**Kick-off: two-wheel ultrasonic robot car kit**

A regional education authority is tendering for robot cars for lower-secondary technology lessons. Pupils program the car to drive, find obstacles by ultrasound and steer round them. The contract is for 4,000 kits a year, used indoors on dry floors, with spares for several years.

What it must do:
- Turn on the spot. With 0.2 kg on its tail, climb a 1:10 ramp at 0.25 m/s, until the cells are down to 3.0 V each.
- Measure distances ahead and up to 90 degrees to either side, with no more than 0.5 s between a reading on one side and one on the other.
- Obey the schools' 38 kHz infrared handsets.
- Push against a wall at full power, looking ahead, without breaking anything.
- Run 2 hours at 6 W on 7.4 V. Schools own loose, protected 18650 cells (3.7 V, 2200 mAh, 65 to 70 mm long) and charge them outside the car. One switch must cut everything.

What it must fit:
- A storage tray 260 x 190 x 145 mm inside. Mass with cells: 600 g at most.
- The Uno-pattern controller used in the textbooks, 68.6 x 53.3 mm, with its standard holes and headers.
- Schools' spare drive units of the TT pattern must interchange with ours: two 3 mm holes 17.5 mm apart, and a 5.4 mm shaft with flats 3.7 mm apart.

Lessons include opening a drive unit to count its teeth. Drive units, wheels, boards and sensor must therefore come off with hand tools. Soldering stays at our works.

The tender will be won on price: aim for a factory cost of 30 euros without cells.

We make classroom construction kits. Teachers ask for different mounting holes every school year, and that must not cost a new tool. Assembly is a small bench crew with hand tools and simple presses.

# The design

**What the brief asks in numbers**

I size the drive at the limits: 0.6 kg of car and 0.2 kg of load. A 1:10 ramp takes 0.8 x 9.81 x 0.1 = 0.78 N. I allow 5 % rolling drag, 0.39 N. On 66 mm tyres, 1.18 N x 33 mm is 39 N mm, or 0.02 N m per wheel. The other load case is a stalled push against a wall.

**Turning on the spot**

1. *Two driven wheels and a swivel caster.* Steered front wheels cannot turn the car in its own length. Four driven wheels can, but need two more drive units, which the price rules out. The track is 145 mm. The caster's swivel is 120 mm behind the axle.

2. *Drive units under the deck, motors forward.* The cells, the heaviest load, sit at the rear, with their holder centred 116 mm behind the axle. The motors ahead of the axle partly balance them.

**Enough torque from a cheap motor**

3. *A brushed size 130 motor and a 48:1 train.* The stages are 8:24, 9:36, 15:30 and 15:30. At 6 V the wheel has 200 rpm free, 0.03 N m running and 0.08 N m stalled. Without the last 2:1 stage the running torque would be 0.015 N m, below the 0.02 needed.

4. *Speed on tired cells.* At 6.0 V the bridge leaves about 4 V. Free speed falls to 133 rpm and stall torque to 0.053 N m. At 0.02 N m the wheel still turns at about 84 rpm, or 0.29 m/s.

5. *Gears that pupils can look at.* The train folds back and forth over two 2 mm steel pins in a two-part ABS case, closed by two screws. Nylon runs on acetal in every mesh. At stall the last mesh carries 80 N mm / 7.5 mm = 10.7 N on a 1.9 mm face. That is 30 to 40 MPa at the tooth roots, under moist nylon's yield of about 45 MPa, until the motor's resettable fuse trips.

6. *Wheel torque kept off the core pin.* The output gear and the flatted shaft end are one moulding, so wheel torque does not pass through the core pin. The wheel is pushed onto the flats by hand and one screw holds it.

7. *An aluminium block between drive unit and deck.* The TT holes run across the car and the deck screws run down, so a 5 x 15 mm bar, drilled both ways, joins them. Its top is 12.2 mm above the axle. An M3 nut's corner reaches 11.9 mm, so it can turn under the deck.

**A deck that changes every year**

8. *3 mm PETG sheet, laser-cut.* A moulded tray could carry its own pillars, but each new hole pattern would mean reworking the tool. A cut sheet needs only a new drawing. It is PETG because acrylic is brittle if the car is dropped, and its splinters can cut pupils.

9. *Outline.* Between the wheels the deck is 110 mm wide, 4.5 mm clear of each tyre. Ahead of them it widens to 144 mm and ends in a 90 mm radius nose.

10. *Strength.* Take the whole 0.8 kg at the middle of the 129 mm between motor blocks and caster pillars: 7.85 x 129 / 4 = 253 N mm. The weakest section, across the switch opening and a wire slot, has 87 mm of width left. The stress is 1.9 MPa.

**Seeing to both sides**

11. *One range finder on a micro servo.* Three fixed sensors would need no servo, but would see only three directions. The servo turns 90 degrees each way at 600 degrees a second.

12. *A folded bracket.* It is 2 mm PETG. Its wide face starts 18.5 mm above the horn and passes 1.4 mm over the driver's heat sink when the head turns. The 31 mm neck sweeps past the fins with at least 2.4 mm to spare.

13. *The wall push.* Two stalled wheels push with 2 x 0.08 / 0.033 = 4.85 N. Beside the bracket's window 13 mm of width is left, and the stress there is about 12 MPa. The horn is the weaker link: 4.85 N x 30.3 mm tips the bracket about the rear edge of the horn's 7 mm hub, 3.5 mm from the screws' line. Each of the two tapping screws then pulls with about 21 N in 1.5 mm of nylon. Over 7 mm that makes about 70 MPa in each arm, above moist nylon's yield.

**Power and wiring**

14. *Two cells in series.* They hold 7.4 V x 2.2 Ah = 16.3 Wh; the task takes 12 Wh. Conical springs press a 65 mm cell with 3.4 N and a 70 mm cell with 7.9 N.

15. *One switch.* It feeds both the driver and the controller's plug. It sits inside the triangle of wheels and caster, so a press cannot tip the car.

16. *Separate 5 V supplies.* The servo can draw 1 A, so it has a step-down converter on the driver board. The controller's regulator feeds only the controller and the range finder.

17. *Cables.* The battery leads are tied to the deck twice and run under it to the switch and driver. The range finder's four jumpers make a loop over the pan axis, which takes up the head's turn.

**Making it**

- Deck, servo plate, spacers, bracket: laser-cut PETG; only the bracket is bent, hot. Clearance holes are 3.4 mm for M3.
- Gear cases, gears, inner shafts, hubs, horn, cell holder, motor strap, tyres: moulded, since their shapes repeat every year. The cases, hubs and cell holder are drawn with draft and even walls. The hub's tyre seat needs slides.
- Motor blocks: sawn bar, drilled and tapped. Heat sink: sawn extrusion.
- Five circuit boards: FR4, parts soldered at the works.
- Bought: motors, servo, caster, pins, brass pillars, connectors, switch, screws.

**Putting it together**

1. Build each drive unit in its inner case half: pins, gears, outer half, two screws, then motor and strap. Bolt on its block.
2. Screw both units under the deck; fit pillars and caster.
3. Bolt the servo to its plate and the plate to the deck.
4. Fit driver, cell holder and switch; tie the battery leads.
5. Fit controller, shield and receiver, then the sensor head. Its centre screw goes in through the bracket.
6. Plug in the jumpers, push on and screw the wheels, insert the cells.

For service, a wheel comes off with one screw, the servo's plate with two, and the shield unplugs.

**Check against the brief**

- Turns on the spot: met.
- Ramp at 0.25 m/s: to be tested. The sum gives 0.29 m/s at 3.0 V per cell, but the margin is gone if bridge and fuse lose 2.4 V instead of 2 V. Then a MOSFET bridge must replace the L298N. The tyres need a friction coefficient of about 0.4.
- 0.2 kg on the tail: met on estimate. In reverse the caster touches 109 mm behind the axle, so the load tips with 0.2 x 37 = 7.4 kg mm. The car, its centre of mass estimated 45 mm behind the axle, resists with 32 kg mm. The load has to clip to the deck's edge, as only 8 mm is free behind the cell holder.
- View: met, 90 degrees each way; 180 degrees takes 0.3 s of the 0.5 s at the servo's rated speed; settling and echo have to be timed.
- Infrared: met from ahead, with a 38 kHz receiver. It faces forward, so use from behind is to be tested.
- Wall push: the horn fails on paper if the tyres grip fully, so the deck's nose must reach 10 mm further and touch first. To be tested, above all at the horn and gear teeth. As drawn, the transducers stand 1 mm ahead of the nose and touch first. With the head turned, a corner stands 8 mm ahead, which the longer nose would also protect.
- Run time: met, 16.3 / 6 = 2.7 h. At 6.0 V the controller's diode and regulator leave about 4.3 V, too little for the 5 V range finder. Both need low-dropout types, and the range finder must be tested there.
- Cell lengths: met (point 14).
- Single switch: met for everything the cells feed. With a USB lead plugged in, the computer still powers the controller. That misses "cut everything". Cutting the USB supply as well would mean loading programs with the motors live, so I ask the authority whether this exception may stand, and release waits for its answer.
- Tray: met in 260 x 190 x 145 mm. Width is 171 mm, length 223 mm (230 with the head turned, 232 with the longer nose), height about 130 mm over the wire loop.
- Mass: 500 g estimated, to be weighed.
- Controller pattern: met for outline, holes and 28 header pins. The R3's other four aren't in the model, so I ask the authority whether lessons need them.
- TT pattern: met for holes and shaft. A spare unit must come with its leads already soldered on. Schools' bare units miss the target until our works solders them, so I ask the authority how many there are.
- Hand tools, and new holes without a tool: met; wear of the case screws' ABS threads is to be tested.
- Cost: not costed; parts, tools and labour must be added up against 30 euros. Brushed motors without encoders, one sensor, the cut deck and sawn blocks serve it.
- Spares and bench time: not shown, to be worked out.

Trade-offs I accept: without encoders, straight running depends on trimming the two speeds. The block's 5 mm foot is narrow, so any slack there shows as wheel lean. This needs measuring, and a wider foot if it shows.

The PETG of deck, servo plate and bracket is a trade-off too. It is about a third less stiff than acrylic, softens from about 70 °C and may cost more, so sag, a fall from a desk and the heat of motors and heat sink after repeated wall pushes have to be tested before release.

design.py (build123d, millimetres) builds the pieces and their assembly, and ends with product, the parts list, where each made piece names the folder of its shop programs. Its other words: bodies: what moves as one, the first standing still; joins: how the copies of a body hold; joints: a tree, each at 0 in the pose drawn; couples: gears, screws, belts and cables; rolls: how it runs on the floor; springs: their two ends; cables: drawn only; order: each copy with the way it comes from, and how far; show: about six seconds of the product at work; along: threaded on before the wire is fixed; in_place: wound, tied or threaded where it sits; yearly: how many are made in a year; spec: the ratings, loads, sizes and flows of such a product; drives: what moves each axis; tools: tool points with their payload. Part 1 of 3:

FILE: design.py
from math import acos, cos, hypot, pi, radians, sin, tan

from build123d import *


LEFT, RIGHT = 1, -1  # the robot's own sides; its nose points to -y
SIDES = (LEFT, RIGHT)
DRAFT = 1
LEAN = tan(radians(DRAFT))
SHUT_OFF = 3  # the lean of faces on which a mould's halves shut
M3_CLEAR, M2_CLEAR, M16_CLEAR = 3.2, 2.2, 1.8
M3_CUT, M2_CUT, M16_CUT = 3.4, 2.4, 2  # clearance holes in laser-cut sheet
GRIP = 0.04  # what a plug or the horn is tight on its pins
LEAD_IN = 0.3  # chamfer at the mouth of a bore or seat
PAN_HEAD = {1.6: (3.2, 1.3), 2: (4, 1.6), 3: (5.6, 2.4)}  # ISO 7045: across, high
NUT = {1.6: (3.2, 1.3), 2: (4, 1.6), 3: (5.5, 2.4)}  # ISO 4032: over flats, high

# Wheel
TYRE_D, TYRE_W, TYRE_WALL = 66, 26, 1.8
TREAD_ROWS, TREAD_H, TREAD_FLANK, CROWN_DROP = 25, 0.9, 12, 1
CHEVRON_IN, CHEVRON_OUT, CHEVRON_L, CHEVRON_SKEW = 0.5, 6.6, 5.2, 3.2
SHOULDER_IN, SHOULDER_L = 8.7, 5
RIM_D, RIM_W, RIM_BORE, BEAD_D, FLANGE_T = 52, 25.6, 46.6, 49.4, 1.8
SPOKES, SPOKE_FACE, SPOKE_BACK, HUB_WALL = 5, 10, 4.4, 1.5
SPOKE_ROOT_R, SPOKE_TIP_W, DISH_D, CAP_D, BOSS_D = 11.3, 4.8, 13, 7, 8.4
HUB_FILLET, POCKET_CORNER = HUB_WALL / 2, 1  # inside corners of spokes, dish and boss
PARTING_STEP = 0.1  # in the rim's bore, where the mould's halves meet behind the spokes
GATE_RELIEF_W, GATE_RELIEF_DEPTH = 1.7, 0.6  # a groove across the socket's floor
HUB_GRIP = 0.02  # a hand pushes the wheel onto its shaft
SEAM_W, SEAM_H = 0.4, 0.15  # the mould's seam round the middle of the tread
BEAD_STRETCH = 1  # the beads are moulded 2 % under the drum
TRACK = 145
AXLE_Z = TYRE_D / 2

# Gear case: x runs from the output axis to the motor, z along the axle to the wheel
MOTOR_X = 45.5
CASE_TAIL, CASE_NOSE, CRADLE_END = -11.2, 26, 37
CASE_H, CASE_W, CASE_WALL, CASE_CORNER, CASE_DRAFT = 22.6, 18.6, 1.3, 5, 0.6
CRADLE_W, HOOK_X, HOOK_L, HOOK_W, HOOK_H = 17.2, 31, 2.5, 4, 0.9
BOLT_X, BOLT_PITCH, BOLT_HOLE, CASE_BOSS_D = 20.4, 17.5, 3.1, 5.2  # TT gearmotor mounting holes
CASE_SCREW_X, CASE_SCREW_PITCH, CASE_SCREW_SINK = 23, 10.4, 1.6
CASE_SCREW_HOLE, CASE_SCREW_SEAT, CASE_SCREW_PILOT = 1.8, 3.4, 1.4
CASE_LEAN = tan(radians(CASE_DRAFT))
PEG_AT, PEG_D, PEG_H = 8.3, 1.7, 2
TAB_L, TAB_W, TAB_T, TAB_HOLE = 5, 5, 2.5, 2.6
SHAFT_D, SHAFT_FLATS, SHAFT_L = 5.4, 3.7, 37  # TT gearmotor output shaft
JOURNAL_D, JOURNAL_END, JOURNAL_PLAY, PRESS, PIN_PLAY = 7, 10, 0.1, 0.05, 0.06  # close fits keep the fine teeth in mesh
SOCKET_DEPTH, COLLAR_T, SHAFT_PILOT, SHAFT_PILOT_L, SCREW_WELL_D = 8, 1.2, 1.6, 6.2, 4.2
STRAP_T, STRAP_W, STRAP_RING_D, STRAP_TIP = 1, 8.6, 16, 28.5
EJECTOR_D, EJECTOR_AT, EJECTOR_DEPTH = 2.4, 6.5, 0.1  # ejector marks on the strap's ring
STRAP_STRETCH = 0.4  # it is moulded short, and pulls the motor onto its seat

# Gear train, 48 to 1; teeth, profile shift and faces along z
MODULE, PRESSURE_ANGLE, THINNING = 0.5, 20, 0.05
PINION_TEETH, CROWN_TEETH, CROWN_PINION_TEETH, SECOND_TEETH, SMALL_TEETH, LARGE_TEETH = 8, 24, 9, 36, 15, 30
PINION_SHIFT, SMALL_SHIFT = 0.4, 0.15
PINION_ADDENDUM, LONG_ADDENDUM, DEDENDUM, ROOT_CLEARANCE = 0.9, 1.2, 1.2, 0.2  # in modules; long teeth still overlap when the play is taken up
GEAR_PIN_X = MODULE * (SMALL_TEETH + LARGE_TEETH) / 2
PIN_D, GEAR_PIN_L, GEAR_PIN_FOOT, CORE_PIN_L, GEAR_HUB_D, END_PLAY = 2, 18, -8.2, 22, 4.4, 0.15
GEAR_PIN_ROOM = 0.65  # over the pin's end, as ISO 2338 lets it be 0.5 longer
GEAR_PIN_ROOF = GEAR_PIN_FOOT + GEAR_PIN_L + GEAR_PIN_ROOM
PLAIN_PRESS = 0.1  # the output gear on the core pin's plain end
THRUST_LOW, THRUST_HIGH = -4.6, 7.8
CROWN_BACK, CROWN_ROOT, CROWN_TIP, CROWN_TOP, CROWN_IN, CROWN_OUT = -4.2, -2.8, -1.7, 1.5, 5.8, 7
SECOND_FACE, SECOND_TOP, THIRD_FACE, OUTPUT_FACE = (-1.2, 1.2), 5.2, (3.3, 5.1), (5.6, 7.5)
PINION_L, PINION_CAP = 4, 0.8

# Size 130 motor
CAN_D, CAN_FLATS, CAN_L, END_CAP_L, NOSE_D, NOSE_L, TAIL_D, TAIL_L = 20, 15, 20, 5, 6, 1.6, 9.6, 2.2
MOTOR_SHAFT_D, MOTOR_SHAFT_OUT, TAG_PITCH, TAG_REACH = 2, 9.4, 11.6, 10.5
CLINCH_W, CLINCH_T, CLINCH_IN, CLINCH_SEAT = 2, 0.4, 0.8, 2  # the can's tabs, bent over the end cap
MOTOR_BACK = CASE_NOSE + CAN_L + END_CAP_L

# Motor block
BLOCK_T, BLOCK_W, BLOCK_TOP, BLOCK_SCREW_PITCH = 5, 15, 12.2, 8  # the upper nut turns freely under the deck
BLOCK_BOTTOM, BLOCK_THREAD, BLOCK_DRILLED, M3_TAP_DRILL = -11.2, 6, 8.5, 2.5
BLOCK_X = MOTOR_X - CASE_W / 2 - BLOCK_T / 2

# Deck
DECK_T, DECK_W, NOSE_Y, NOSE_R, WING_Y, WING_R = 3, 110, -76, 90, -36, 3
TAIL_Y, TAIL_R = 146, 12
DECK_Z = AXLE_Z + BLOCK_TOP
DECK_TOP = DECK_Z + DECK_T
SERVO_WINDOW, LEAD_SLOT, LEAD_SLOT_AT = (14, 34), (4.5, 10), (-26.5, -47)
WIRE_HOLE_D, WIRE_HOLE_X, WIRE_HOLE_Y = 6, 26, -26
SWITCH_AT, SWITCH_CUT = (41, 24), (13, 19.3)  # KCD1 rocker switch, inside the triangle of the wheels
HARNESS_SLOT, HARNESS_DOWN, HARNESS_UP = (10, 8), (32, 86), (-7, 19)  # the battery leads go under the deck and come up at the driver
TIE_ON_TOP, TIE_BELOW, TIE_PITCH, TIE_BAND, TIE_HEAD, TIE_ROOM = (45, 86), (31, 46), 8, (2.5, 1), (4.5, 3.5), 1.5
PILLAR_AF, SHORT_PILLAR, TALL_PILLAR = 4.7, 8, 12
STUD_PILLAR, STUD_L, STUD_PILLAR_THREAD = 5, 6, 4

# Servo (SG90): z = 0 under its lugs, y from its shaft to the rear
PAN_Y, SERVO_W, SERVO_L, SERVO_LUGS, SERVO_HOLES, LUG_T = -51.5, 12, 22.5, 32.4, 28, 2.5
SERVO_FOOT, SERVO_SEAM, SERVO_TOP, SERVO_DOME, SPLINE_TOP, SERVO_OUTLET = -15.3, -10.4, 7, 11.2, 14.4, -11.2
SERVO_MID = (SERVO_L - SERVO_W) / 2
SPLINE_D, SPLINE_ROOT, SPLINE_TEETH = 4.8, 4.3, 20
PLATE_RIGHT, PLATE_LEFT, PLATE_FRONT, PLATE_REAR, PLATE_STEP = -23, 9.5, -13.5, 23.5, 18
PLATE_SCREW_X, PLATE_SCREW_YS = -18.5, (-8, 12)
HORN_L, HORN_T, HORN_HUB_D, HORN_TIP_D, HORN_FOOT, HORN_TOP, HORN_WEB = 32, 1.5, 7, 4, 11.9, 16, 0.8
HORN_SCREW_PITCH, HORN_PILOT, HORN_SPARE_HOLES = 21, 1.5, (5.5, 8, 13.5)
SERVO_Z = DECK_TOP + DECK_T
HEAD_Z = SERVO_Z + HORN_TOP

# Head
BRACKET_T, BRACKET_BEND, BRACKET_FRONT, BRACKET_H = 2, 2, -9.4, 42
BRACKET_REAR, HORN_ACCESS_D = 6, 5
FACE_W, FACE_H, NECK_W, WINDOW_W, WINDOW_SILL = 49, 23.5, 31, 18, 7
WINDOW_TOP, STANDOFF_L, STANDOFF_D = 25, 2.5, 3.2
RANGER, RANGER_HOLES, RANGER_Z = (45, 20), (41, 17), 30.3  # HC-SR04
EYE_D, EYE_L, EYE_PITCH, EYE_MOUTH, EYE_PINS = 16, 12, 25.5, 12.8, 10
CRYSTAL_Y, CRYSTAL_PINS, RANGER_HEADER_Y, RANGER_HEADER_RISE = 7.2, 4.88, -8.4, 6

# Boards and their connectors
PCB_T, PITCH, POST, POST_TAIL, POST_UP, POST_HOLE, SOCKET_H, PLUG_L = 1.6, 2.54, 0.64, 3, 6, 1, 8.5, 14
TERMINAL_PITCH, TERMINAL_D, TERMINAL_H, TERMINAL_MOUTH, TERMINAL_HOLE = 5, 7.6, 10, 3.5, 1.3
DRIVER, DRIVER_HOLES, DRIVER_Y = 43, 37, -9.5
MOTOR_TERMINAL_X, MOTOR_TERMINAL_Y = 17.2, 5.6
SUPPLY_TERMINAL_AT, LOGIC_HEADER_AT, FIVE_VOLT_HEADER_AT = (-7, 17.4), (8.6, 13), (5.4, 18)
SINK_W, SINK_D, SINK_H, SINK_BASE, FINS, FIN_T = 23, 13, 22.5, 3.5, 6, 1.2
SINK_PIN_D, SINK_PIN_BORE, SINK_PIN_L, SINK_PIN_IN, SINK_PIN_PITCH, SINK_PIN_HOLE = 1.5, 1.45, 8, 4, 17.4, 1.7
SINK_FACE = SINK_D - DRIVER / 2
BRIDGE_TAB_T, BRIDGE_SCREW_Z, BRIDGE_ROWS, BRIDGE_HOLE = 1.6, 17.7, (9.6, 4.5), 1.1  # Multiwatt 15
UNO, UNO_AT, UNO_EAR = (68.6, 53.3), (-2.5, 53), 2.5  # Arduino Uno outline, holes and headers
UNO_HOLES = [(19.1, -24.1), (-31.7, -8.9), (-31.7, 19.1), (20.3, 24.1)]
UNO_HEADERS = [(-20.32, -24.13, 8), (1.52, -24.13, 8), (-5.08, 24.13, 6), (-22.86, 24.13, 6)]
USB_AT, USB, JACK_AT, JACK, JACK_AXIS = (40.6, -11.4), (16.3, 12, 10.9), (36.3, 16), (14.5, 9, 10.8), 6.3
USB_PINS = [(-15, 1.25), (-15, -1.25), (-13, -1.25), (-13, 1.25)]  # USB type B, pins 1 to 4, seen from above with the mouth toward +x
USB_LUGS, LUG_HOLE = [(-10.3, -6), (-10.3, 6)], 2.3
JACK_PINS = [(-13.7, 0, 90), (-7.7, 0, 90), (-10.7, 4.7, 0)]  # DC-005 jack 5.5 x 2.1: x, y and turn of the centre, sleeve and switch blades
JACK_BLADE, JACK_SLOT, BARREL_D, BARREL_L = (2.4, 0.4), (3, 1), 5.5, 12
DC_PLUG_D, DC_PLUG_L, DC_PLUG_TAIL, DC_PLUG_GAP = 9.5, 22, 12, 2.5
SHIELD_LEFT = 21
SHIELD_PLUGS = {"logic": (-1, -13, 6, 0), "servo": (-14, -11, 3, 90), "receiver": (10.5, -11, 3, 90),
                "ranger": (8, 2, 4, 0), "servo supply": (-23, 3, 2, 90)}  # x, y, ways, turn
RADIO_SOCKET_AT = (-20.32, -20)
RECEIVER, RECEIVER_AT, RECEIVER_HOLE_PITCH, RECEIVER_HOLE_Y = (16, 20), (34.3, -50.5), 10.4, -6
IR_Y, IR, IR_LIFT, RECEIVER_HEADER_AT, RECEIVER_HEADER_RISE = 0, (6.4, 3.2, 7.4), 1.4, (-3.3, 8), 3.9
SPACER_D = 7

# Cell holder for two 18650 cells
HOLDER, HOLDER_AT = (81, 44.2, 18.5), (11, 116)  # a finger fits between it and the controller
HOLDER_WALL, CELL_PITCH, BAY_W, RIB_H = 2, 20.8, 18.8, 13
FOOT_PITCH, FOOT_H, FOOT_SOLE, WELL_D = 32, 3, 1.5, 6.4  # two feet under each cell, with the screws sunk in them
NOTCH, NOTCH_PITCH, LIP_L, LIP_BARB, LIP_Z, LIP_WINDOW = (18, 11), 32, 8, 1.8, 16.5, 3
CELL_D, CELL_L = 18.4, 68  # protected 18650 cell; the springs take cells from 65 to 70 long
RIVET_D, RIVET_HOLE, RIVET_HEAD = 3, 3.1, (5.3, 1.8)
SPRING_D, SPRING_TIP_D, SPRING_WIRE, SPRING_FREE, SPRING_RATE = 10, 7, 0.7, 14, 0.9  # the rivet goes in through the tip; the rate is in N/mm
SOLDER_TAG_D, SOLDER_TAG_W, SOLDER_TAG_T, SOLDER_TAG_REACH, SOLDER_TAG_EYE = 6.5, 3.5, 0.3, 8, 1.6
FUSE_L, FUSE_TAB, FUSE_BODY = 24, (4, 0.15), (12, 5.2, 0.8)  # battery strap fuse
CELL_Z = HOLDER_WALL + CELL_D / 2
HOLDER_INSIDE = HOLDER[0] / 2 - HOLDER_WALL
SPRING_L = 2 * HOLDER_INSIDE - RIVET_HEAD[1] - CELL_L

# One-inch swivel caster
CASTER_Y, TRAIL, CASTER_PLATE, CASTER_HOLES, CASTER_T = 120, 11, (38, 32), (30, 23), 1
ROLLER_D, ROLLER_W, FORK_GAP, RACE_D, ROLLER_PIN_D, ROLLER_PLAY = 25, 13, 17, 24, 4, 0.2
CASTER_Z = DECK_Z - SHORT_PILLAR


def grid(across, along, x=0, y=0):
    return [(x + i * across / 2, y + j * along / 2) for j in (-1, 1) for i in (-1, 1)]


def row(ways, x=0, y=0, turn=0, pitch=PITCH):
    steps = [(k - (ways - 1) / 2) * pitch for k in range(ways)]
    return [(x + s * cos(radians(turn)), y + s * sin(radians(turn))) for s in steps]


def moved_by(points, x, y):
    return [(x + a, y + b) for a, b in points]


def polar(radius, angle):
    return radius * cos(angle), radius * sin(angle)


BASE = (Align.CENTER, Align.CENTER, Align.MIN)
TOP = (Align.CENTER, Align.CENTER, Align.MAX)
BOLTS = row(2, BOLT_X, 0, 90, BOLT_PITCH)
CASE_SCREWS = row(2, CASE_SCREW_X, 0, 90, CASE_SCREW_PITCH)
PEGS = row(2, -PEG_AT, 0, 90, 2 * PEG_AT)
BLOCK_SCREWS = [p for s in SIDES for p in row(2, s * BLOCK_X, -BOLT_X, 90, BLOCK_SCREW_PITCH)]
LUG_SCREWS = row(2, 0, SERVO_MID, 90, SERVO_HOLES)
PLATE_SCREWS = [(PLATE_SCREW_X, y) for y in PLATE_SCREW_YS]
DRIVER_PILLARS = grid(DRIVER_HOLES, DRIVER_HOLES, 0, DRIVER_Y)
UNO_PILLARS = moved_by(UNO_HOLES, *UNO_AT)
HOLDER_FEET = grid(FOOT_PITCH, CELL_PITCH)
HOLDER_PILLARS = moved_by(HOLDER_FEET, *HOLDER_AT)
TIE_HOLES = row(2, *TIE_ON_TOP, 90, TIE_PITCH) + row(2, *TIE_BELOW, 0, TIE_PITCH)
CASTER_PILLARS = grid(*CASTER_HOLES, 0, CASTER_Y)
RECEIVER_HOLES = row(2, 0, RECEIVER_HOLE_Y, 0, RECEIVER_HOLE_PITCH)
RECEIVER_SCREWS = moved_by(RECEIVER_HOLES, *RECEIVER_AT)
BRIDGE_PINS = [((7 - k) * PITCH / 2, BRIDGE_ROWS[k % 2]) for k in range(15)]
SINK_PINS = row(2, 0, -SINK_BASE / 2, 0, SINK_PIN_PITCH)


# ---------------------------------------------------------------- shared outlines

def flatted(diameter, flats, plane=Plane.XY):
    """A circle with two flats, square to y."""
    with BuildSketch(plane) as outline:
        Circle(diameter / 2)
        Rectangle(2 * diameter, flats, mode=Mode.INTERSECT)
    return outline.sketch


def rims(part, diameter):
    """The round edges of this diameter, lowest first."""
    return part.edges().filter_by(GeomType.CIRCLE).filter_by(lambda e: abs(2 * e.radius - diameter) < 0.001).sort_by(Axis.Z)


def half_tooth_angle(teeth, shift, radius):
    """Half the angle that an involute tooth takes up at this radius."""
    alpha, pitch_r = radians(PRESSURE_ANGLE), MODULE * teeth / 2
    there = acos(min(1, pitch_r * cos(alpha) / radius))
    thickness = MODULE * (pi / 2 + 2 * shift * tan(alpha)) - THINNING
    return thickness / (2 * pitch_r) + tan(alpha) - alpha - tan(there) + there


def spur(teeth, shift, z, first=0, addendum=1.0, dedendum=DEDENDUM):
    """An involute gear's outline at height z, with a tooth at the angle first."""
    pitch_r = MODULE * teeth / 2
    root, tip = pitch_r - MODULE * (dedendum - shift), pitch_r + MODULE * (addendum + shift)
    foot = max(pitch_r * cos(radians(PRESSURE_ANGLE)), root - 0.05)
    flank = [polar(r, half_tooth_angle(teeth, shift, r)) for r in (foot, (foot + tip) / 2, tip)]
    other = [(x, -y) for x, y in flank]
    with BuildSketch() as tooth:
        with BuildLine():
            ThreePointArc(*flank)
            Line(flank[2], other[2])
            ThreePointArc(*other)
            Polyline(other[0], (0, 0), flank[0])
        make_face()
    with BuildSketch(Plane.XY.offset(z)) as outline:
        Circle(root)
        with PolarLocations(0, teeth, first):
            add(tooth.sketch)
    return outline.sketch


def gap_to_output(teeth):
    """The first tooth of a gear on the fixed pin, so that a gap faces the output axis."""
    return 180 + 180 / teeth


def serration(z, play=0.0):
    with BuildSketch(Plane.XY.offset(z)) as outline:
        Polygon(*[polar(((SPLINE_D, SPLINE_ROOT)[k % 2] + play) / 2, k * pi / SPLINE_TEETH) for k in range(2 * SPLINE_TEETH)], align=None)
    return outline.sketch


# ---------------------------------------------------------------- deck and head

def deck_holes():
    """Round holes of the deck: diameter and places."""
    return [(M3_CUT, BLOCK_SCREWS + moved_by(PLATE_SCREWS, 0, PAN_Y) + DRIVER_PILLARS + UNO_PILLARS + HOLDER_PILLARS + CASTER_PILLARS + TIE_HOLES),
            (M2_CUT, RECEIVER_SCREWS),
            (WIRE_HOLE_D, [(s * WIRE_HOLE_X, WIRE_HOLE_Y) for s in SIDES])]


def make_deck():
    with BuildPart() as deck:
        with BuildSketch() as outline:
            with Locations((0, NOSE_Y + NOSE_R)):
                Circle(NOSE_R)
            with Locations((0, WING_Y)):
                Rectangle(2 * NOSE_R, NOSE_R, align=(Align.CENTER, Align.MAX), mode=Mode.INTERSECT)
                Rectangle(DECK_W, TAIL_Y - WING_Y, align=(Align.CENTER, Align.MIN))
            fillet(outline.vertices().filter_by_position(Axis.Y, WING_Y - 1, WING_Y + 1), WING_R)
            fillet(outline.vertices().group_by(Axis.Y)[-1], TAIL_R)
            for diameter, places in deck_holes():
                with Locations(*places):
                    Circle(diameter / 2, mode=Mode.SUBTRACT)
            with Locations((0, PAN_Y + SERVO_MID)):
                RectangleRounded(*SERVO_WINDOW, 2, mode=Mode.SUBTRACT)
            with Locations(LEAD_SLOT_AT):
                RectangleRounded(*LEAD_SLOT, 1.5, mode=Mode.SUBTRACT)
            with Locations(HARNESS_DOWN, HARNESS_UP):
                RectangleRounded(*HARNESS_SLOT, 1.5, mode=Mode.SUBTRACT)
            with Locations(SWITCH_AT):
                RectangleRounded(*SWITCH_CUT, 0.3, mode=Mode.SUBTRACT)
        extrude(amount=DECK_T)
    return deck.part


def make_servo_plate():
    with BuildPart() as plate:
        with BuildSketch() as outline:
            Polygon((PLATE_RIGHT, PLATE_FRONT), (PLATE_LEFT, PLATE_FRONT), (PLATE_LEFT, PLATE_REAR), (-PLATE_LEFT, PLATE_REAR),
                    (-PLATE_LEFT, PLATE_STEP), (PLATE_RIGHT, PLATE_STEP), align=None)  # the step clears a driver pillar
            fillet(outline.vertices(), 2)
            with Locations((0, SERVO_MID)):
                RectangleRounded(SERVO_W + 0.6, SERVO_L + 0.9, 0.5, mode=Mode.SUBTRACT)  # the servo tilts in, lead first
            with Locations(*LUG_SCREWS):
                Circle(M2_CUT / 2, mode=Mode.SUBTRACT)
            with Locations(*PLATE_SCREWS):
                Circle(M3_CUT / 2, mode=Mode.SUBTRACT)
        extrude(amount=DECK_T)
    return plate.part


def make_spacer():
    with BuildPart() as spacer:
        with BuildSketch():
            Circle(SPACER_D / 2)
            Circle(M2_CUT / 2, mode=Mode.SUBTRACT)
        extrude(amount=DECK_T)
    return spacer.part


def bracket_front(bottom):
    """The bracket seen from ahead, with its neck drawn down to bottom."""
    chin = BRACKET_H - FACE_H
    with BuildSketch() as front:
        with Locations((0, BRACKET_H)):
            Rectangle(FACE_W, FACE_H, align=(Align.CENTER, Align.MAX))
            Rectangle(NECK_W, BRACKET_H - bottom, align=(Align.CENTER, Align.MAX))
        fillet([v for v in front.vertices() if abs(v.Y - chin) < 0.1 and abs(v.X) < NECK_W / 2 + 1], 1.5)
        fillet([v for v in front.vertices() if abs(v.X) > FACE_W / 2 - 1], 0.5)
        with Locations((0, (WINDOW_SILL + WINDOW_TOP) / 2)):
            RectangleRounded(WINDOW_W, WINDOW_TOP - WINDOW_SILL, 1.5, mode=Mode.SUBTRACT)
        with Locations(*grid(*RANGER_HOLES, 0, RANGER_Z)):
            Circle(M16_CUT / 2, mode=Mode.SUBTRACT)
    return front.sketch


def make_sensor_bracket():
    inner = BRACKET_FRONT + BRACKET_T
    with BuildPart() as bracket:
        with BuildSketch(Plane.YZ) as side:
            Polygon((BRACKET_FRONT, 0), (BRACKET_REAR, 0), (BRACKET_REAR, BRACKET_T), (inner, BRACKET_T), (inner, BRACKET_H), (BRACKET_FRONT, BRACKET_H), align=None)
            fillet(side.vertices().sort_by_distance((inner, BRACKET_T))[0], BRACKET_BEND)
            fillet(side.vertices().sort_by_distance((BRACKET_FRONT, 0))[0], BRACKET_BEND + BRACKET_T)
        extrude(amount=FACE_W, both=True)
        extrude(Plane.XZ * bracket_front(-1), amount=FACE_W, both=True, mode=Mode.INTERSECT)
        fillet(bracket.edges().filter_by(Axis.Z).group_by(Axis.Y)[-1], 2)
        Hole(HORN_ACCESS_D / 2)
        with Locations(*row(2, pitch=HORN_SCREW_PITCH)):
            Hole(M2_CUT / 2)
    return bracket.part


def make_servo_horn():
    with BuildPart() as horn:
        with BuildSketch(Plane.XY.offset(HORN_TOP)):
            with Locations(*row(2, pitch=HORN_L - HORN_TIP_D)):
                Circle(HORN_TIP_D / 2)
            reach = (HORN_L - HORN_TIP_D) / 2
            Polygon((-reach, -HORN_TIP_D / 2), (0, -3), (reach, -HORN_TIP_D / 2), (reach, HORN_TIP_D / 2), (0, 3), (-reach, HORN_TIP_D / 2), align=None)
        extrude(amount=-HORN_T)
        with Locations((0, 0, HORN_FOOT)):
            Cone(HORN_HUB_D / 2 - 0.1, HORN_HUB_D / 2, HORN_TOP - HORN_FOOT, align=BASE)
        extrude(serration(HORN_FOOT, -GRIP), amount=SPLINE_TOP - HORN_FOOT, mode=Mode.SUBTRACT)
        with Locations((0, 0, HORN_TOP)):
            CounterBoreHole(M2_CLEAR / 2, 2.2, HORN_TOP - SPLINE_TOP - HORN_WEB)
        with Locations(*row(2, pitch=HORN_SCREW_PITCH)):
            Cylinder(HORN_PILOT / 2, HORN_TOP, align=BASE, mode=Mode.SUBTRACT)
        with Locations(*[(s * x, 0) for s in SIDES for x in HORN_SPARE_HOLES]):
            Cylinder(0.6, HORN_TOP, align=BASE, mode=Mode.SUBTRACT)
    return horn.part


# ---------------------------------------------------------------- wheel

TYRE_CROWN = TYRE_D / 2 - TREAD_H
BETWEEN_ROWS = Plane.XZ.rotated((0, 0, -180 / TREAD_ROWS))


def tyre_face(lift):
    """From the middle of the tread over the shoulder to the side wall, lift above the carcass."""
    crown, side = TYRE_CROWN + lift, TYRE_W / 2 - 0.15 + lift / 6
    end = (crown - CROWN_DROP - 2.4, side)
    with BuildLine() as face:
        Line((crown, 0), (crown - 0.4 * CROWN_DROP, CHEVRON_OUT + 1.5))
        fall = Line((crown - 0.4 * CROWN_DROP, CHEVRON_OUT + 1.5), (crown - 0.9 * CROWN_DROP, 10.6 + lift / 3))
        TangentArc(fall @ 1, end, tangent=fall % 1)
    return face.line, end


def tread_row():
    """One row of the tread about +x: a chevron of two blocks, and a block on each shoulder."""
    ahead, behind = (CHEVRON_SKEW + CHEVRON_L) / 2, (CHEVRON_SKEW - CHEVRON_L) / 2
    face, end = tyre_face(TREAD_H)
    with BuildPart() as stumps:
        with BuildSketch(Plane.YZ.offset(TYRE_CROWN - 1.5)) as chevron:
            Polygon((-ahead, CHEVRON_IN), (-behind, CHEVRON_IN), (ahead, CHEVRON_OUT), (behind, CHEVRON_OUT), align=None)
            chamfer(chevron.vertices(), 0.9)
        extrude(amount=2.6, taper=TREAD_FLANK)
        with BuildSketch(Plane.YZ.offset(TYRE_CROWN - 5)) as shoulder:
            with Locations((0, SHOULDER_IN)):
                Rectangle(SHOULDER_L, TYRE_W / 2, align=(Align.CENTER, Align.MIN))
            chamfer(shoulder.vertices(), 0.5)
        extrude(amount=6)
    with BuildPart() as tread:
        with BuildSketch(BETWEEN_ROWS):
            with BuildLine():
                add(face)
                Polyline(end, (end[0] - 0.5, 12), (TYRE_CROWN - 1.6, 10.6), (TYRE_CROWN - 0.8, 0), (TYRE_D / 2, 0))
            make_face()
        revolve(axis=Axis.Z, revolution_arc=360 / TREAD_ROWS)
        add(stumps.part, mode=Mode.INTERSECT)
        mirror(about=Plane.XY)
    return tread.part


def make_tyre():
    bead, rim, lining = RIM_W / 2 - FLANGE_T, RIM_D / 2 + 0.05, TYRE_CROWN - TYRE_WALL
    seat = (BEAD_D - BEAD_STRETCH) / 2
    face, end = tyre_face(0)
    with BuildPart() as tyre:
        with BuildSketch(BETWEEN_ROWS):
            with BuildLine():
                add(face)
                ThreePointArc(end, (rim + 1.3, TYRE_W / 2), (rim, TYRE_W / 2 - 0.3))
                Polyline((rim, TYRE_W / 2 - 0.3), (rim, bead + 0.1), (seat, bead), (seat, bead - 1.6), (rim + 0.9, bead - 1.6))
                ThreePointArc((rim + 0.9, bead - 1.6), (rim + 2.1, 10.5), (lining - 0.7, 9.4))
                Polyline((lining - 0.7, 9.4), (lining, 0), (TYRE_CROWN, 0))
            make_face()
            Polygon((TYRE_CROWN - SEAM_H, 0), (TYRE_CROWN + SEAM_H, 0), (TYRE_CROWN - SEAM_H, SEAM_W), align=None)
            mirror(about=Plane.XZ)
        revolve(axis=Axis.Z)
        with PolarLocations(0, TREAD_ROWS):
            add(tread_row())
    return tyre.part


SOCKET_FLOOR = MOTOR_X + SHAFT_L / 2 - TRACK / 2
SOCKET_MOUTH = SOCKET_FLOOR - SOCKET_DEPTH
WELL_FLOOR = SOCKET_FLOOR + HUB_WALL
DISH_FLOOR = SPOKE_BACK + HUB_WALL
CAP_TOP = SPOKE_FACE - HUB_WALL


def make_wheel_hub():
    edge, bore, step = RIM_W / 2, RIM_BORE / 2, RIM_W / 2 - 0.8
    waist = bore - (step + SPOKE_BACK) * LEAN
    root = polar(SPOKE_ROOT_R, pi / SPOKES)
    with BuildPart() as pocket:  # each spoke is hollow from behind
        with BuildSketch(Plane.XY.offset(SPOKE_BACK)) as mouth:
            Polygon((6, -3.6), (8.3, -5.2), (bore - 0.9, -1.2), (bore - 0.9, 1.2), (8.3, 5.2), (6, 3.6), align=None)
            Circle(DISH_D / 2 + HUB_WALL - 0.3, mode=Mode.SUBTRACT)
            fillet(mouth.vertices(), POCKET_CORNER)
        extrude(amount=SPOKE_FACE - HUB_WALL - SPOKE_BACK, taper=2 * DRAFT)
        fillet(pocket.edges().group_by(Axis.Z)[-1], HUB_FILLET)
    with BuildPart() as hub:
        with BuildSketch(Plane.XY.offset(SPOKE_BACK)) as star:
            with PolarLocations(0, SPOKES):
                Polygon((0, 0), (root[0], -root[1]), (bore + 0.5, -SPOKE_TIP_W / 2), (bore + 0.5, SPOKE_TIP_W / 2), root, align=None)
            fillet([v for v in star.vertices() if Vector(v).length < SPOKE_ROOT_R + 1], 1.5)
        extrude(amount=SPOKE_FACE - SPOKE_BACK, taper=2 * DRAFT)
        with Locations((0, 0, DISH_FLOOR)):
            Cone(DISH_D / 2 - 0.5, DISH_D / 2, SPOKE_FACE - DISH_FLOOR, align=BASE, mode=Mode.SUBTRACT)
        with BuildSketch(Plane.XZ.rotated((0, 0, 180 / SPOKES))):
            half = [(BEAD_D / 2, edge - FLANGE_T), (RIM_D / 2, edge - FLANGE_T + 0.1), (RIM_D / 2, edge), (bore + 1.4, edge), (bore + 1.1, step), (bore, step)]
            Polygon(*half, (waist, SPOKE_BACK), (waist + PARTING_STEP, SPOKE_BACK), *[(r, -z) for r, z in reversed(half)], align=None)
            Polygon((0, SOCKET_MOUTH), (BOSS_D / 2, SOCKET_MOUTH), (BOSS_D / 2 + 0.4, SPOKE_BACK), (CAP_D / 2, DISH_FLOOR), (CAP_D / 2 - 0.3, CAP_TOP), (0, CAP_TOP), align=None)
        revolve(axis=Axis.Z)
        in_rim = hub.edges().filter_by(lambda e: waist < hypot(e.center().X, e.center().Y) < bore and e.center().Z > SPOKE_BACK + 1)
        fillet([e for e in in_rim if all(v.Z < SPOKE_FACE + 0.1 for v in e.vertices())], HUB_FILLET)
        fillet(rims(hub, DISH_D - 1) + rims(hub, CAP_D) + rims(hub, BOSS_D + 0.8), HUB_FILLET)
        with PolarLocations(0, SPOKES):
            add(pocket.part, mode=Mode.SUBTRACT)
        extrude(flatted(SHAFT_D - HUB_GRIP, SHAFT_FLATS - HUB_GRIP, Plane.XY.offset(SOCKET_MOUTH)), amount=SOCKET_DEPTH, mode=Mode.SUBTRACT)
        chamfer(hub.faces().sort_by(Axis.Z)[0].inner_wires()[0].edges(), 0.4)
        # The gate's stub on the shaft's end stands free in this groove, whichever way the wheel goes on
        extrude(flatted(SHAFT_D - HUB_GRIP, GATE_RELIEF_W, Plane.XY.offset(SOCKET_FLOOR)), amount=GATE_RELIEF_DEPTH, mode=Mode.SUBTRACT)
        with Locations((0, 0, WELL_FLOOR)):  # the screw that keeps the wheel on sits in this well
            Cone(SCREW_WELL_D / 2, SCREW_WELL_D / 2 + 0.2, CAP_TOP - WELL_FLOOR, align=BASE, mode=Mode.SUBTRACT)
        Hole(M2_CLEAR / 2)
    return hub.part


# ---------------------------------------------------------------- gearmotor

def motor_pocket():
    """The room for the motor's can; its end leans by the draft, and the can seats at its flats."""
    with BuildPart() as pocket:
        extrude(flatted(CAN_D + 0.1, CAN_FLATS + 0.1, Plane.YZ.offset(CASE_NOSE - CASE_WALL)), amount=CAN_L)
        split(bisect_by=Plane((CASE_NOSE, 0, CAN_FLATS / 2 - 1), z_dir=(1, 0, -CASE_LEAN)), keep=Keep.TOP)
    return pocket.part


def case_half():
    """What both halves of the gear case share, on the side of +z."""
    half, length = CASE_W / 2, CASE_NOSE - CASE_TAIL
    floor, middle = half - CASE_WALL, (CASE_NOSE + CASE_TAIL) / 2
    with BuildPart() as case:
        with BuildSketch() as outside:
            with Locations((middle, 0)):
                Rectangle(length, CASE_H)
            fillet(outside.vertices().group_by(Axis.X)[0], CASE_CORNER)
        extrude(amount=half, taper=CASE_DRAFT)
        with BuildSketch() as room:
            with Locations((middle, 0)):
                Rectangle(length - 2 * CASE_WALL, CASE_H - 2 * CASE_WALL)
            fillet(room.vertices().group_by(Axis.X)[0], CASE_CORNER - CASE_WALL)
        extrude(amount=floor, taper=CASE_DRAFT, mode=Mode.SUBTRACT)
        fillet(case.edges().filter_by_position(Axis.Z, floor - 0.01, floor + 0.01), CASE_WALL / 3)
        with Locations(*CASE_SCREWS):
            Cone(CASE_BOSS_D / 2 - 0.1, CASE_BOSS_D / 2 + 0.05, floor, align=BASE)
        with Locations(*BOLTS):
            Cone(CASE_BOSS_D / 2 - 0.1, CASE_BOSS_D / 2 + 0.05, floor, align=BASE)
        with Locations(*PEGS):
            Cone(1.85, 2, floor, align=BASE)
        extrude(outside.sketch, amount=half, taper=CASE_DRAFT, mode=Mode.INTERSECT)
        # motor cradle
        along = Plane.YZ.offset(CASE_NOSE - CASE_WALL / 2)
        extrude(flatted(CASE_H - 0.3, CRADLE_W, along), amount=CRADLE_END - along.origin.X)
        split(bisect_by=Plane.XY, keep=Keep.TOP)
        add(motor_pocket(), mode=Mode.SUBTRACT)
        with BuildSketch(Plane.YZ.offset(BOLT_X - 1)):
            Circle(NOSE_D / 2 + 0.05)
        extrude(amount=CAN_L, mode=Mode.SUBTRACT)
        with BuildSketch(Plane.XZ):
            Polygon((HOOK_X, CRADLE_W / 2), (HOOK_X + HOOK_L, CRADLE_W / 2), (HOOK_X + 0.9, CRADLE_W / 2 + HOOK_H), (HOOK_X, CRADLE_W / 2 + HOOK_H), align=None)
        extrude(amount=HOOK_W / 2, both=True)
        with BuildSketch():
            with Locations((CASE_TAIL - TAB_L / 2 + 0.4, 0)):
                RectangleRounded(TAB_L + 0.8, TAB_W, 0.6)
                Circle(TAB_HOLE / 2, mode=Mode.SUBTRACT)
        extrude(amount=TAB_T / 2)
        # bearing of the output shaft
        with Locations((0, 0, THRUST_HIGH)):
            Cylinder(JOURNAL_D / 2 + CASE_WALL, JOURNAL_END - THRUST_HIGH, align=BASE)
        Hole((JOURNAL_D + JOURNAL_PLAY) / 2)
        chamfer(rims(case, JOURNAL_D + JOURNAL_PLAY)[0], LEAD_IN)
        with Locations(*BOLTS):
            Cone(BOLT_HOLE / 2 + half * CASE_LEAN, BOLT_HOLE / 2, half, align=BASE, mode=Mode.SUBTRACT)
        split(bisect_by=Plane((CRADLE_END, 0, 0), z_dir=(1, 0, LEAN)), keep=Keep.BOTTOM)
    return case.part


def make_outer_case():
    with BuildPart() as case:
        add(case_half())
        with Locations((GEAR_PIN_X, 0, THRUST_HIGH)):
            Cone(GEAR_HUB_D / 2, GEAR_HUB_D / 2 - 0.15, CASE_W / 2 + 2 - THRUST_HIGH, align=BASE)
            Cylinder((PIN_D + PIN_PLAY) / 2, GEAR_PIN_ROOF - THRUST_HIGH, align=BASE, mode=Mode.SUBTRACT)
        chamfer(rims(case, PIN_D + PIN_PLAY)[0], 2 * LEAD_IN)  # wide enough to find the tip of a leaning pin
        with Locations(*CASE_SCREWS):
            Cone(CASE_SCREW_HOLE / 2 + CASE_W / 2 * CASE_LEAN, CASE_SCREW_HOLE / 2, CASE_W / 2, align=BASE, mode=Mode.SUBTRACT)
            with Locations((0, 0, CASE_W / 2)):
                Hole(CASE_SCREW_SEAT / 2, CASE_SCREW_SINK)
        with Locations(*PEGS):
            Cone(PEG_D / 2 + 0.06, PEG_D / 2 - 0.02, CASE_W / 2 - 2 * CASE_WALL, align=BASE, mode=Mode.SUBTRACT)
        chamfer(rims(case, PEG_D + 0.12), LEAD_IN)
    return case.part


def make_inner_case():
    with BuildPart() as case:
        add(case_half())
        mirror(about=Plane.XY, mode=Mode.REPLACE)
        with Locations((GEAR_PIN_X, 0, THRUST_LOW)):
            Cone(GEAR_HUB_D / 2 + 0.1, GEAR_HUB_D / 2, CASE_W / 2 - CASE_WALL + THRUST_LOW, align=TOP)
            Cylinder((PIN_D + PIN_PLAY) / 2, THRUST_LOW - GEAR_PIN_FOOT, align=TOP, mode=Mode.SUBTRACT)
        chamfer(rims(case, PIN_D + PIN_PLAY)[-1], LEAD_IN)
        with Locations(*CASE_SCREWS):
            Cone(CASE_SCREW_PILOT / 2 - CASE_W / 2 * CASE_LEAN, CASE_SCREW_PILOT / 2, CASE_W / 2, align=TOP, mode=Mode.SUBTRACT)
        chamfer(rims(case, CASE_SCREW_PILOT), LEAD_IN)
        with Locations(*PEGS):
            Cylinder(PEG_D / 2, PEG_H, align=BASE)
        chamfer(case.edges().group_by(Axis.Z)[-1], LEAD_IN)
    return case.part


def make_motor_pinion():
    with BuildPart() as pinion:
        extrude(spur(PINION_TEETH, PINION_SHIFT, 0, addendum=PINION_ADDENDUM), amount=PINION_L + PINION_CAP)
        Cylinder((MOTOR_SHAFT_D - PRESS) / 2, PINION_L, align=BASE, mode=Mode.SUBTRACT)  # blind: the shaft's tip stops on the cap
        chamfer(rims(pinion, MOTOR_SHAFT_D - PRESS)[0], LEAD_IN)
    return pinion.part


def crown_tooth_section(radius):
    """The rack tooth that runs with the motor pinion at this radius of the crown."""
    rolling = radius * PINION_TEETH / CROWN_TEETH
    slope = tan(acos(MODULE * PINION_TEETH / 2 * cos(radians(PRESSURE_ANGLE)) / rolling))
    half = pi * radius / CROWN_TEETH - rolling * half_tooth_angle(PINION_TEETH, PINION_SHIFT, rolling) - THINNING
    tip, root = (half - (z + rolling) * slope for z in (CROWN_TIP, CROWN_ROOT))
    with BuildSketch(Plane.YZ.offset(radius)) as section:
        Polygon((-root, CROWN_ROOT), (root, CROWN_ROOT), (tip, CROWN_TIP), (-tip, CROWN_TIP), align=None)
    return section.sketch


def make_crown_gear():
    with BuildPart() as tooth:
        loft([crown_tooth_section(CROWN_IN), crown_tooth_section(CROWN_OUT)], ruled=True)
    with BuildPart() as gear:
        with Locations((0, 0, CROWN_BACK)):
            Cylinder(CROWN_OUT + 0.15, CROWN_ROOT - CROWN_BACK, align=BASE)
            Cylinder(GEAR_HUB_D / 2, CROWN_BACK - THRUST_LOW, align=TOP)  # the tooth force keeps it on its thrust boss
        with PolarLocations(0, CROWN_TEETH, 180 / CROWN_TEETH):
            add(tooth.part)
        extrude(spur(CROWN_PINION_TEETH, PINION_SHIFT, CROWN_ROOT, gap_to_output(CROWN_PINION_TEETH), PINION_ADDENDUM, LONG_ADDENDUM + ROOT_CLEARANCE),
                amount=CROWN_TOP - CROWN_ROOT)
        Hole((PIN_D + PIN_PLAY) / 2)
        chamfer(rims(gear, PIN_D + PIN_PLAY), LEAD_IN)
    return gear.part


def make_second_gear():
    low, high = SECOND_FACE
    with BuildPart() as gear:
        extrude(spur(SECOND_TEETH, -PINION_SHIFT, low, addendum=LONG_ADDENDUM), amount=high - low)
        extrude(spur(SMALL_TEETH, SMALL_SHIFT, high), amount=SECOND_TOP - high)
        with Locations((0, 0, low)):
            Cone(GEAR_HUB_D / 2 - 0.1, GEAR_HUB_D / 2, low - THRUST_LOW - END_PLAY, align=TOP)
        Hole((PIN_D + PIN_PLAY) / 2)
        chamfer(rims(gear, PIN_D + PIN_PLAY), LEAD_IN)
    return gear.part


def make_third_gear():
    low, high = THIRD_FACE
    with BuildPart() as gear:
        extrude(spur(LARGE_TEETH, -SMALL_SHIFT, low, gap_to_output(LARGE_TEETH)), amount=high - low)
        extrude(spur(SMALL_TEETH, SMALL_SHIFT, high, gap_to_output(SMALL_TEETH)), amount=THRUST_HIGH - END_PLAY - high)
        with Locations((0, 0, low)):
            Cylinder(GEAR_HUB_D / 2, low - CROWN_TOP - END_PLAY, align=TOP)
        Hole((PIN_D + PIN_PLAY) / 2)
        chamfer(rims(gear, PIN_D + PIN_PLAY), LEAD_IN)
    return gear.part


def shaft_end(start):
    """Collar, journal and flatted end of the output shaft, from start to +z."""
    collar = THRUST_HIGH - END_PLAY
    with BuildPart() as end:
        with Locations((0, 0, start)):
            Cylinder(JOURNAL_D / 2, JOURNAL_END + LEAD_IN - start, align=BASE)
        chamfer(end.edges().group_by(Axis.Z)[-1], LEAD_IN)
        with Locations((0, 0, collar)):
            Cylinder(JOURNAL_D / 2 + 1, COLLAR_T, align=TOP)
        extrude(flatted(SHAFT_D, SHAFT_FLATS, Plane.XY.offset(JOURNAL_END)), amount=SHAFT_L / 2 - JOURNAL_END)
        chamfer(end.edges().group_by(Axis.Z)[-1], LEAD_IN)
        with Locations((0, 0, SHAFT_L / 2)):
            Cylinder(SHAFT_PILOT / 2, SHAFT_PILOT_L, align=TOP, mode=Mode.SUBTRACT)
    return end.part


def make_output_gear():
    low, high = OUTPUT_FACE
    with BuildPart() as gear:
        add(shaft_end(low))
        extrude(spur(LARGE_TEETH, -SMALL_SHIFT, low), amount=high - low)
        with Locations((0, 0, low)):
            Cylinder(GEAR_HUB_D / 2, low - SECOND_TOP - END_PLAY, align=TOP)
        Cylinder((PIN_D - PLAIN_PRESS) / 2, CORE_PIN_L / 2, align=BASE, mode=Mode.SUBTRACT)
        chamfer(rims(gear, PIN_D - PLAIN_PRESS)[0], LEAD_IN)
    return gear.part

def make_inner_shaft():
    with BuildPart() as shaft:
        add(shaft_end(-THRUST_LOW))
        Cylinder((PIN_D - PRESS) / 2, CORE_PIN_L / 2, align=BASE, mode=Mode.SUBTRACT)
        chamfer(rims(shaft, PIN_D - PRESS)[0], LEAD_IN)
    return shaft.part


def strap_leg(z):
    """Where the inside of a leg lies at height z, which is negative ahead of the ring; the legs splay by their draft."""
    return CRADLE_W / 2 + 0.05 + (-z - (MOTOR_BACK - CRADLE_END)) * LEAN


STRAP_WINDOW = (HOOK_X + STRAP_STRETCH - MOTOR_BACK, HOOK_X + HOOK_L + 1 - MOTOR_BACK)


def make_motor_strap():
    tip = STRAP_TIP - MOTOR_BACK
    with BuildPart() as strap:
        with BuildSketch(Plane.YZ) as side:
            Polygon((strap_leg(0), 0), (strap_leg(tip), tip), (strap_leg(tip) + STRAP_T, tip), (strap_leg(STRAP_T) + STRAP_T, STRAP_T), (0, STRAP_T), (0, 0), align=None)
            fillet(side.vertices().group_by(Axis.Y)[-1].sort_by(Axis.X)[-1], STRAP_T)
            mirror(about=Plane.YZ)
        extrude(amount=STRAP_W, both=True)
        with BuildSketch(Plane.XZ):
            Polygon((-STRAP_W / 2, STRAP_T), (-STRAP_W / 2 - 0.4, tip), (STRAP_W / 2 + 0.4, tip), (STRAP_W / 2, STRAP_T), align=None)
        extrude(amount=CASE_W, both=True, mode=Mode.INTERSECT)
        Cylinder(STRAP_RING_D / 2, STRAP_T, align=BASE)
        with BuildSketch():
            Circle(TAIL_D / 2 + 0.15)
            with Locations((0, TAIL_D / 2 - 0.75)):
                Rectangle(TAIL_D, TAIL_D, align=(Align.CENTER, Align.MIN), mode=Mode.SUBTRACT)
        extrude(amount=STRAP_T, mode=Mode.SUBTRACT)
        with Locations((0, 0, STRAP_WINDOW[0])):
            Box(HOOK_W + 0.4, 2 * CASE_W, STRAP_WINDOW[1] - STRAP_WINDOW[0], align=BASE, mode=Mode.SUBTRACT)
        with Locations((0, 0, STRAP_T)):
            with PolarLocations(EJECTOR_AT, 4):
                Cylinder(EJECTOR_D / 2, EJECTOR_DEPTH, align=TOP, mode=Mode.SUBTRACT)
    return strap.part


def make_motor_block():
    with BuildPart() as block:
        with Locations((0, 0, BLOCK_BOTTOM)):
            Box(BLOCK_T, BLOCK_W, BLOCK_TOP - BLOCK_BOTTOM, align=BASE)
        with BuildSketch(Plane.YZ):
            with Locations(*row(2, turn=90, pitch=BOLT_PITCH)):
                Circle(M3_CLEAR / 2)
        extrude(amount=BLOCK_T, both=True, mode=Mode.SUBTRACT)
        with Locations(*[(x, y, BLOCK_TOP) for x, y in row(2, turn=90, pitch=BLOCK_SCREW_PITCH)]):
            Hole(3 / 2, BLOCK_THREAD)
            Hole(M3_TAP_DRILL / 2, BLOCK_DRILLED)
    return block.part


# The motor stands along z with its front face at z = 0 and its shaft toward -z
def make_motor_can():
    with BuildPart() as can:
        extrude(flatted(CAN_D, CAN_FLATS), amount=CAN_L)
        fillet(can.edges().group_by(Axis.Z)[0], 0.8)
        Cylinder(NOSE_D / 2, NOSE_L, align=TOP)
        with Locations((0, 0, 1)):
            Cylinder(6.8, CAN_L, align=BASE, mode=Mode.SUBTRACT)
        Hole(MOTOR_SHAFT_D / 2 + 0.02)
        with BuildSketch(Plane.XZ):
            skin, seat, bent = CAN_D / 2 - 0.1, CAN_D / 2 - CLINCH_IN, CAN_L + CLINCH_SEAT
            Polygon((seat, CAN_L - 1), (skin, CAN_L - 1), (skin, bent + CLINCH_T), (seat - CLINCH_IN, bent + CLINCH_T), (seat - CLINCH_IN, bent), (seat, bent), align=None)
            mirror(about=Plane.YZ)
        extrude(amount=CLINCH_W / 2, both=True)
    return can.part


def make_motor_end_cap():
    with BuildPart() as cap:
        extrude(flatted(CAN_D, CAN_FLATS, Plane.XY.offset(CAN_L)), amount=END_CAP_L)
        fillet(cap.edges().group_by(Axis.Z)[-1], 1.2)
        with BuildSketch(Plane.XY.offset(CAN_L + END_CAP_L)):
            Circle(TAIL_D / 2)
            with Locations((0, TAIL_D / 2 - 0.9)):
                Rectangle(TAIL_D, TAIL_D, align=(Align.CENTER, Align.MIN), mode=Mode.SUBTRACT)
            with Locations((0, -2.6)):
                SlotOverall(5.4, 0.9, mode=Mode.SUBTRACT)
            Circle(1.5, mode=Mode.SUBTRACT)
        extrude(amount=TAIL_L)
        with Locations((0, 0, CAN_L)):
            Cylinder(5, END_CAP_L - 1.5, align=BASE, mode=Mode.SUBTRACT)
        with Locations(*[(x, 0, CAN_L) for x, _ in row(2, pitch=CAN_D)]):
            Box(2 * CLINCH_IN, CLINCH_W + 0.4, END_CAP_L, align=BASE, mode=Mode.SUBTRACT)
            with Locations((0, 0, CLINCH_SEAT)):
                Box(4 * CLINCH_IN, CLINCH_W + 0.4, END_CAP_L, align=BASE, mode=Mode.SUBTRACT)
        with BuildSketch(Plane.XY.offset(CAN_L + 2)):
            with Locations(*row(2, 0, 2.5 - TAG_REACH, 0, TAG_PITCH)):
                SlotOverall(5, 1.8, rotation=90)
        extrude(amount=0.4)
        Hole(MOTOR_SHAFT_D / 2 + 0.02)
    return cap.part


def make_motor_armature():
    with BuildPart() as armature:
        with BuildSketch(Plane.XY.offset(5)):  # three poles
            Circle(6.4)
            with PolarLocations(4.4, 3):
                Circle(1.5, mode=Mode.SUBTRACT)
                Rectangle(3, 1.4, align=(Align.MIN, Align.CENTER), mode=Mode.SUBTRACT)
        extrude(amount=10)
        with Locations((0, 0, 1.1)):
            Cylinder(2, CAN_L + END_CAP_L - 2.7, align=BASE)
        with Locations((0, 0, -MOTOR_SHAFT_OUT)):
            Cylinder(MOTOR_SHAFT_D / 2, MOTOR_SHAFT_OUT + CAN_L + END_CAP_L + TAIL_L + 0.6, align=BASE)
        chamfer(armature.edges().group_by(Axis.Z)[0] + armature.edges().group_by(Axis.Z)[-1], 0.3)
    return armature.part


# ---------------------------------------------------------------- servo and caster

def make_servo_case():
    with BuildPart() as case:
        with BuildSketch(Plane.XY.offset(SERVO_FOOT)):
            with Locations((0, SERVO_MID)):
                RectangleRounded(SERVO_W, SERVO_L, 0.8)
        extrude(amount=SERVO_TOP - SERVO_FOOT)
        fillet(case.edges().group_by(Axis.Z)[0], 0.5)
        for seam in (SERVO_SEAM, -0.2):
            with BuildSketch(Plane.XY.offset(seam)):
                with Locations((0, SERVO_MID)):
                    Rectangle(SERVO_W + 1, SERVO_L + 1)
                    RectangleRounded(SERVO_W - 0.4, SERVO_L - 0.4, 0.6, mode=Mode.SUBTRACT)
            extrude(amount=0.2, mode=Mode.SUBTRACT)
        with BuildSketch():
            with Locations((0, SERVO_MID)):
                RectangleRounded(SERVO_W, SERVO_LUGS, 0.8)
            with Locations(*LUG_SCREWS):
                Circle(M2_CLEAR / 2, mode=Mode.SUBTRACT)
            with Locations(*row(2, 0, SERVO_MID, 90, SERVO_LUGS)):
                Rectangle(1.1, 3, mode=Mode.SUBTRACT)
        extrude(amount=LUG_T)
        with BuildSketch(Plane.XY.offset(SERVO_TOP)):
            Circle(SERVO_W / 2 - 0.1)
            with Locations((0, 6)):
                Circle(2.8)
        extrude(amount=SERVO_DOME - SERVO_TOP)
        fillet(case.edges().group_by(Axis.Z)[-1], 0.5)
        with Locations((0, 0, SERVO_DOME)):
            Hole(SPLINE_D / 2 + 0.05, SERVO_DOME - SERVO_TOP)
        with Locations((0, -SERVO_W / 2, SERVO_OUTLET)):
            Box(4, 2, 1.4, mode=Mode.SUBTRACT)
        with BuildSketch(Plane.XY.offset(SERVO_FOOT)):
            with Locations(*grid(SERVO_W - 3.2, SERVO_L - 3.2, 0, SERVO_MID)):
                Circle(1.1)
                Circle(0.85, mode=Mode.SUBTRACT)
                Rectangle(1.2, 0.3)
                Rectangle(0.3, 1.2)
        extrude(amount=0.6, mode=Mode.SUBTRACT)
    return case.part


def make_servo_output():
    with BuildPart() as output:
        with Locations((0, 0, SERVO_TOP)):
            Cylinder(SPLINE_D / 2, HORN_FOOT - 0.2 - SERVO_TOP, align=BASE)
        extrude(serration(SERVO_DOME), amount=SPLINE_TOP - SERVO_DOME)
        with Locations((0, 0, SPLINE_TOP)):
            Hole(1, 5)
    return output.part


RACE_Z = -3.5  # the fork's crown, under the caster plate's top
ROLLER_Z = ROLLER_D / 2 - CASTER_Z


def make_caster_plate():
    with BuildPart() as plate:
        with BuildSketch():
            RectangleRounded(*CASTER_PLATE, 4)
            with Locations(*grid(*CASTER_HOLES)):
                Circle(3.4 / 2, mode=Mode.SUBTRACT)
        extrude(amount=-CASTER_T)
        with BuildSketch(Plane.XZ):  # ball race, king rivet and lower cup
            Polygon((0, RACE_Z - 4), (3.5, RACE_Z - 4), (4, RACE_Z - 2.6), (8, RACE_Z - 2.6), (9, RACE_Z - 1.1), (3, RACE_Z - 1.1), (3, -2), (7, -2), (7, 0),
                    (RACE_D / 2, 0), (RACE_D / 2 - 1.5, 1.6), (7.5, 1.6), (6, 0.6), (4, 0.6), (3.5, 2), (0, 2), align=None)
        revolve(axis=Axis.Z)
        with PolarLocations(9.3, 18):
            with Locations((0, 0, RACE_Z + 1.4)):
                Sphere(1.38)
    return plate.part


def fork_body(inset):
    """The fork's pressing, round at the crown and flat at the cheeks, less inset all round."""
    cheek = FORK_GAP + 2 * CASTER_T - 2 * inset
    with BuildPart() as body:
        for z, width in ((RACE_Z - inset, RACE_D - 2 * inset), (RACE_Z - 7, RACE_D - 2 * inset), (ROLLER_Z + 5, cheek), (ROLLER_Z - 6, cheek)):
            with BuildSketch(Plane.XY.offset(z)):
                with Locations((0, RACE_D / 2)):
                    SlotCenterToCenter(RACE_D, width, rotation=90)
        loft(ruled=True)
    return body.part


def make_caster_fork():
    with BuildPart() as fork:
        add(fork_body(0))
        add(fork_body(CASTER_T), mode=Mode.SUBTRACT)
        with BuildSketch(Plane.YZ) as side:
            Polygon((-RACE_D / 2 - 1, RACE_Z + 1), (-RACE_D / 2 - 1, RACE_Z - 4), (TRAIL + 4, ROLLER_Z - 9), (TRAIL + 4, ROLLER_Z + 4), (RACE_D / 2 - 1, RACE_Z + 1), align=None)
            fillet(side.vertices().sort_by(Axis.Y)[0], 4)
        extrude(amount=RACE_D, both=True, mode=Mode.INTERSECT)
        with Locations((0, 0, RACE_Z)):
            Hole(3.1, 2)
        with BuildSketch(Plane.YZ):
            with Locations((TRAIL, ROLLER_Z)):
                Circle(ROLLER_PIN_D / 2)
        extrude(amount=FORK_GAP / 2 + CASTER_T, both=True)
        for s in SIDES:
            with Locations(Plane((s * (FORK_GAP / 2 + CASTER_T), TRAIL, ROLLER_Z), z_dir=(s, 0, 0))):
                Cone(3.2, 2.4, 1.2, align=BASE)
    return fork.part


def make_caster_roller():
    with BuildPart() as roller:
        Cylinder(ROLLER_D / 2, ROLLER_W)
        fillet(roller.edges().filter_by(GeomType.CIRCLE), 2)
        Cylinder(4, FORK_GAP - 0.4)
        Hole((ROLLER_PIN_D + ROLLER_PLAY) / 2)
    return roller.part


# ---------------------------------------------------------------- boards

def drilled_board(outline, holes, slots=()):
    with BuildPart() as board:
        with BuildSketch():
            add(outline)
            for diameter, places in holes:
                with Locations(*places):
                    Circle(diameter / 2, mode=Mode.SUBTRACT)
            for size, x, y, turn in slots:
                with Locations((x, y)):
                    SlotOverall(*size, rotation=turn, mode=Mode.SUBTRACT)
        extrude(amount=PCB_T)
    return board.part


def rounded_outline(length, width, radius):
    with BuildSketch() as outline:
        RectangleRounded(length, width, radius)
    return outline.sketch


def uno_outline(left):
    """The Uno's outline with its ear, cut off square at x = left."""
    ear, side = -UNO[0] / 2, UNO[1] / 2
    with BuildSketch() as outline:
        Polygon((left, -side), (left, side), (ear + UNO_EAR, side), (ear + UNO_EAR, 24.1), (ear, 21.6), (ear, -11.2), (ear + UNO_EAR, -13.7),
                (ear + UNO_EAR, -25.1), (ear + 4, -side), align=None)
    return outline.sketch


UNO_POSTS = [row(ways, x, y) for x, y, ways in UNO_HEADERS]
EYE_LEGS = [row(2, s * EYE_PITCH / 2, 0, 0, EYE_PINS) for s in SIDES]
CRYSTAL_LEGS = row(2, 0, CRYSTAL_Y, 0, CRYSTAL_PINS)
MOTOR_TERMINAL_LEGS = [row(2, s * MOTOR_TERMINAL_X, MOTOR_TERMINAL_Y, 90, TERMINAL_PITCH) for s in SIDES]
SUPPLY_TERMINAL_LEGS = row(3, *SUPPLY_TERMINAL_AT, 0, TERMINAL_PITCH)
JACK_SLOTS = [(JACK_SLOT, JACK_AT[0] + x, JACK_AT[1] + y, turn) for x, y, turn in JACK_PINS]
SHIELD_POSTS = {name: row(ways, x, y, turn) for name, (x, y, ways, turn) in SHIELD_PLUGS.items()}


def make_driver_board():
    return drilled_board(rounded_outline(DRIVER, DRIVER, 1), [
        (M3_CLEAR, grid(DRIVER_HOLES, DRIVER_HOLES)), (POST_HOLE, row(6, *LOGIC_HEADER_AT) + row(2, *FIVE_VOLT_HEADER_AT)),
        (TERMINAL_HOLE, sum(MOTOR_TERMINAL_LEGS, SUPPLY_TERMINAL_LEGS)),
        (BRIDGE_HOLE, moved_by(BRIDGE_PINS, 0, SINK_FACE)), (SINK_PIN_HOLE, moved_by(SINK_PINS, 0, SINK_FACE))])


def make_controller_board():
    return drilled_board(uno_outline(UNO[0] / 2), [
        (M3_CLEAR, UNO_HOLES), (POST_HOLE, sum(UNO_POSTS, moved_by(USB_PINS, *USB_AT))),
        (LUG_HOLE, moved_by(USB_LUGS, *USB_AT))], JACK_SLOTS)
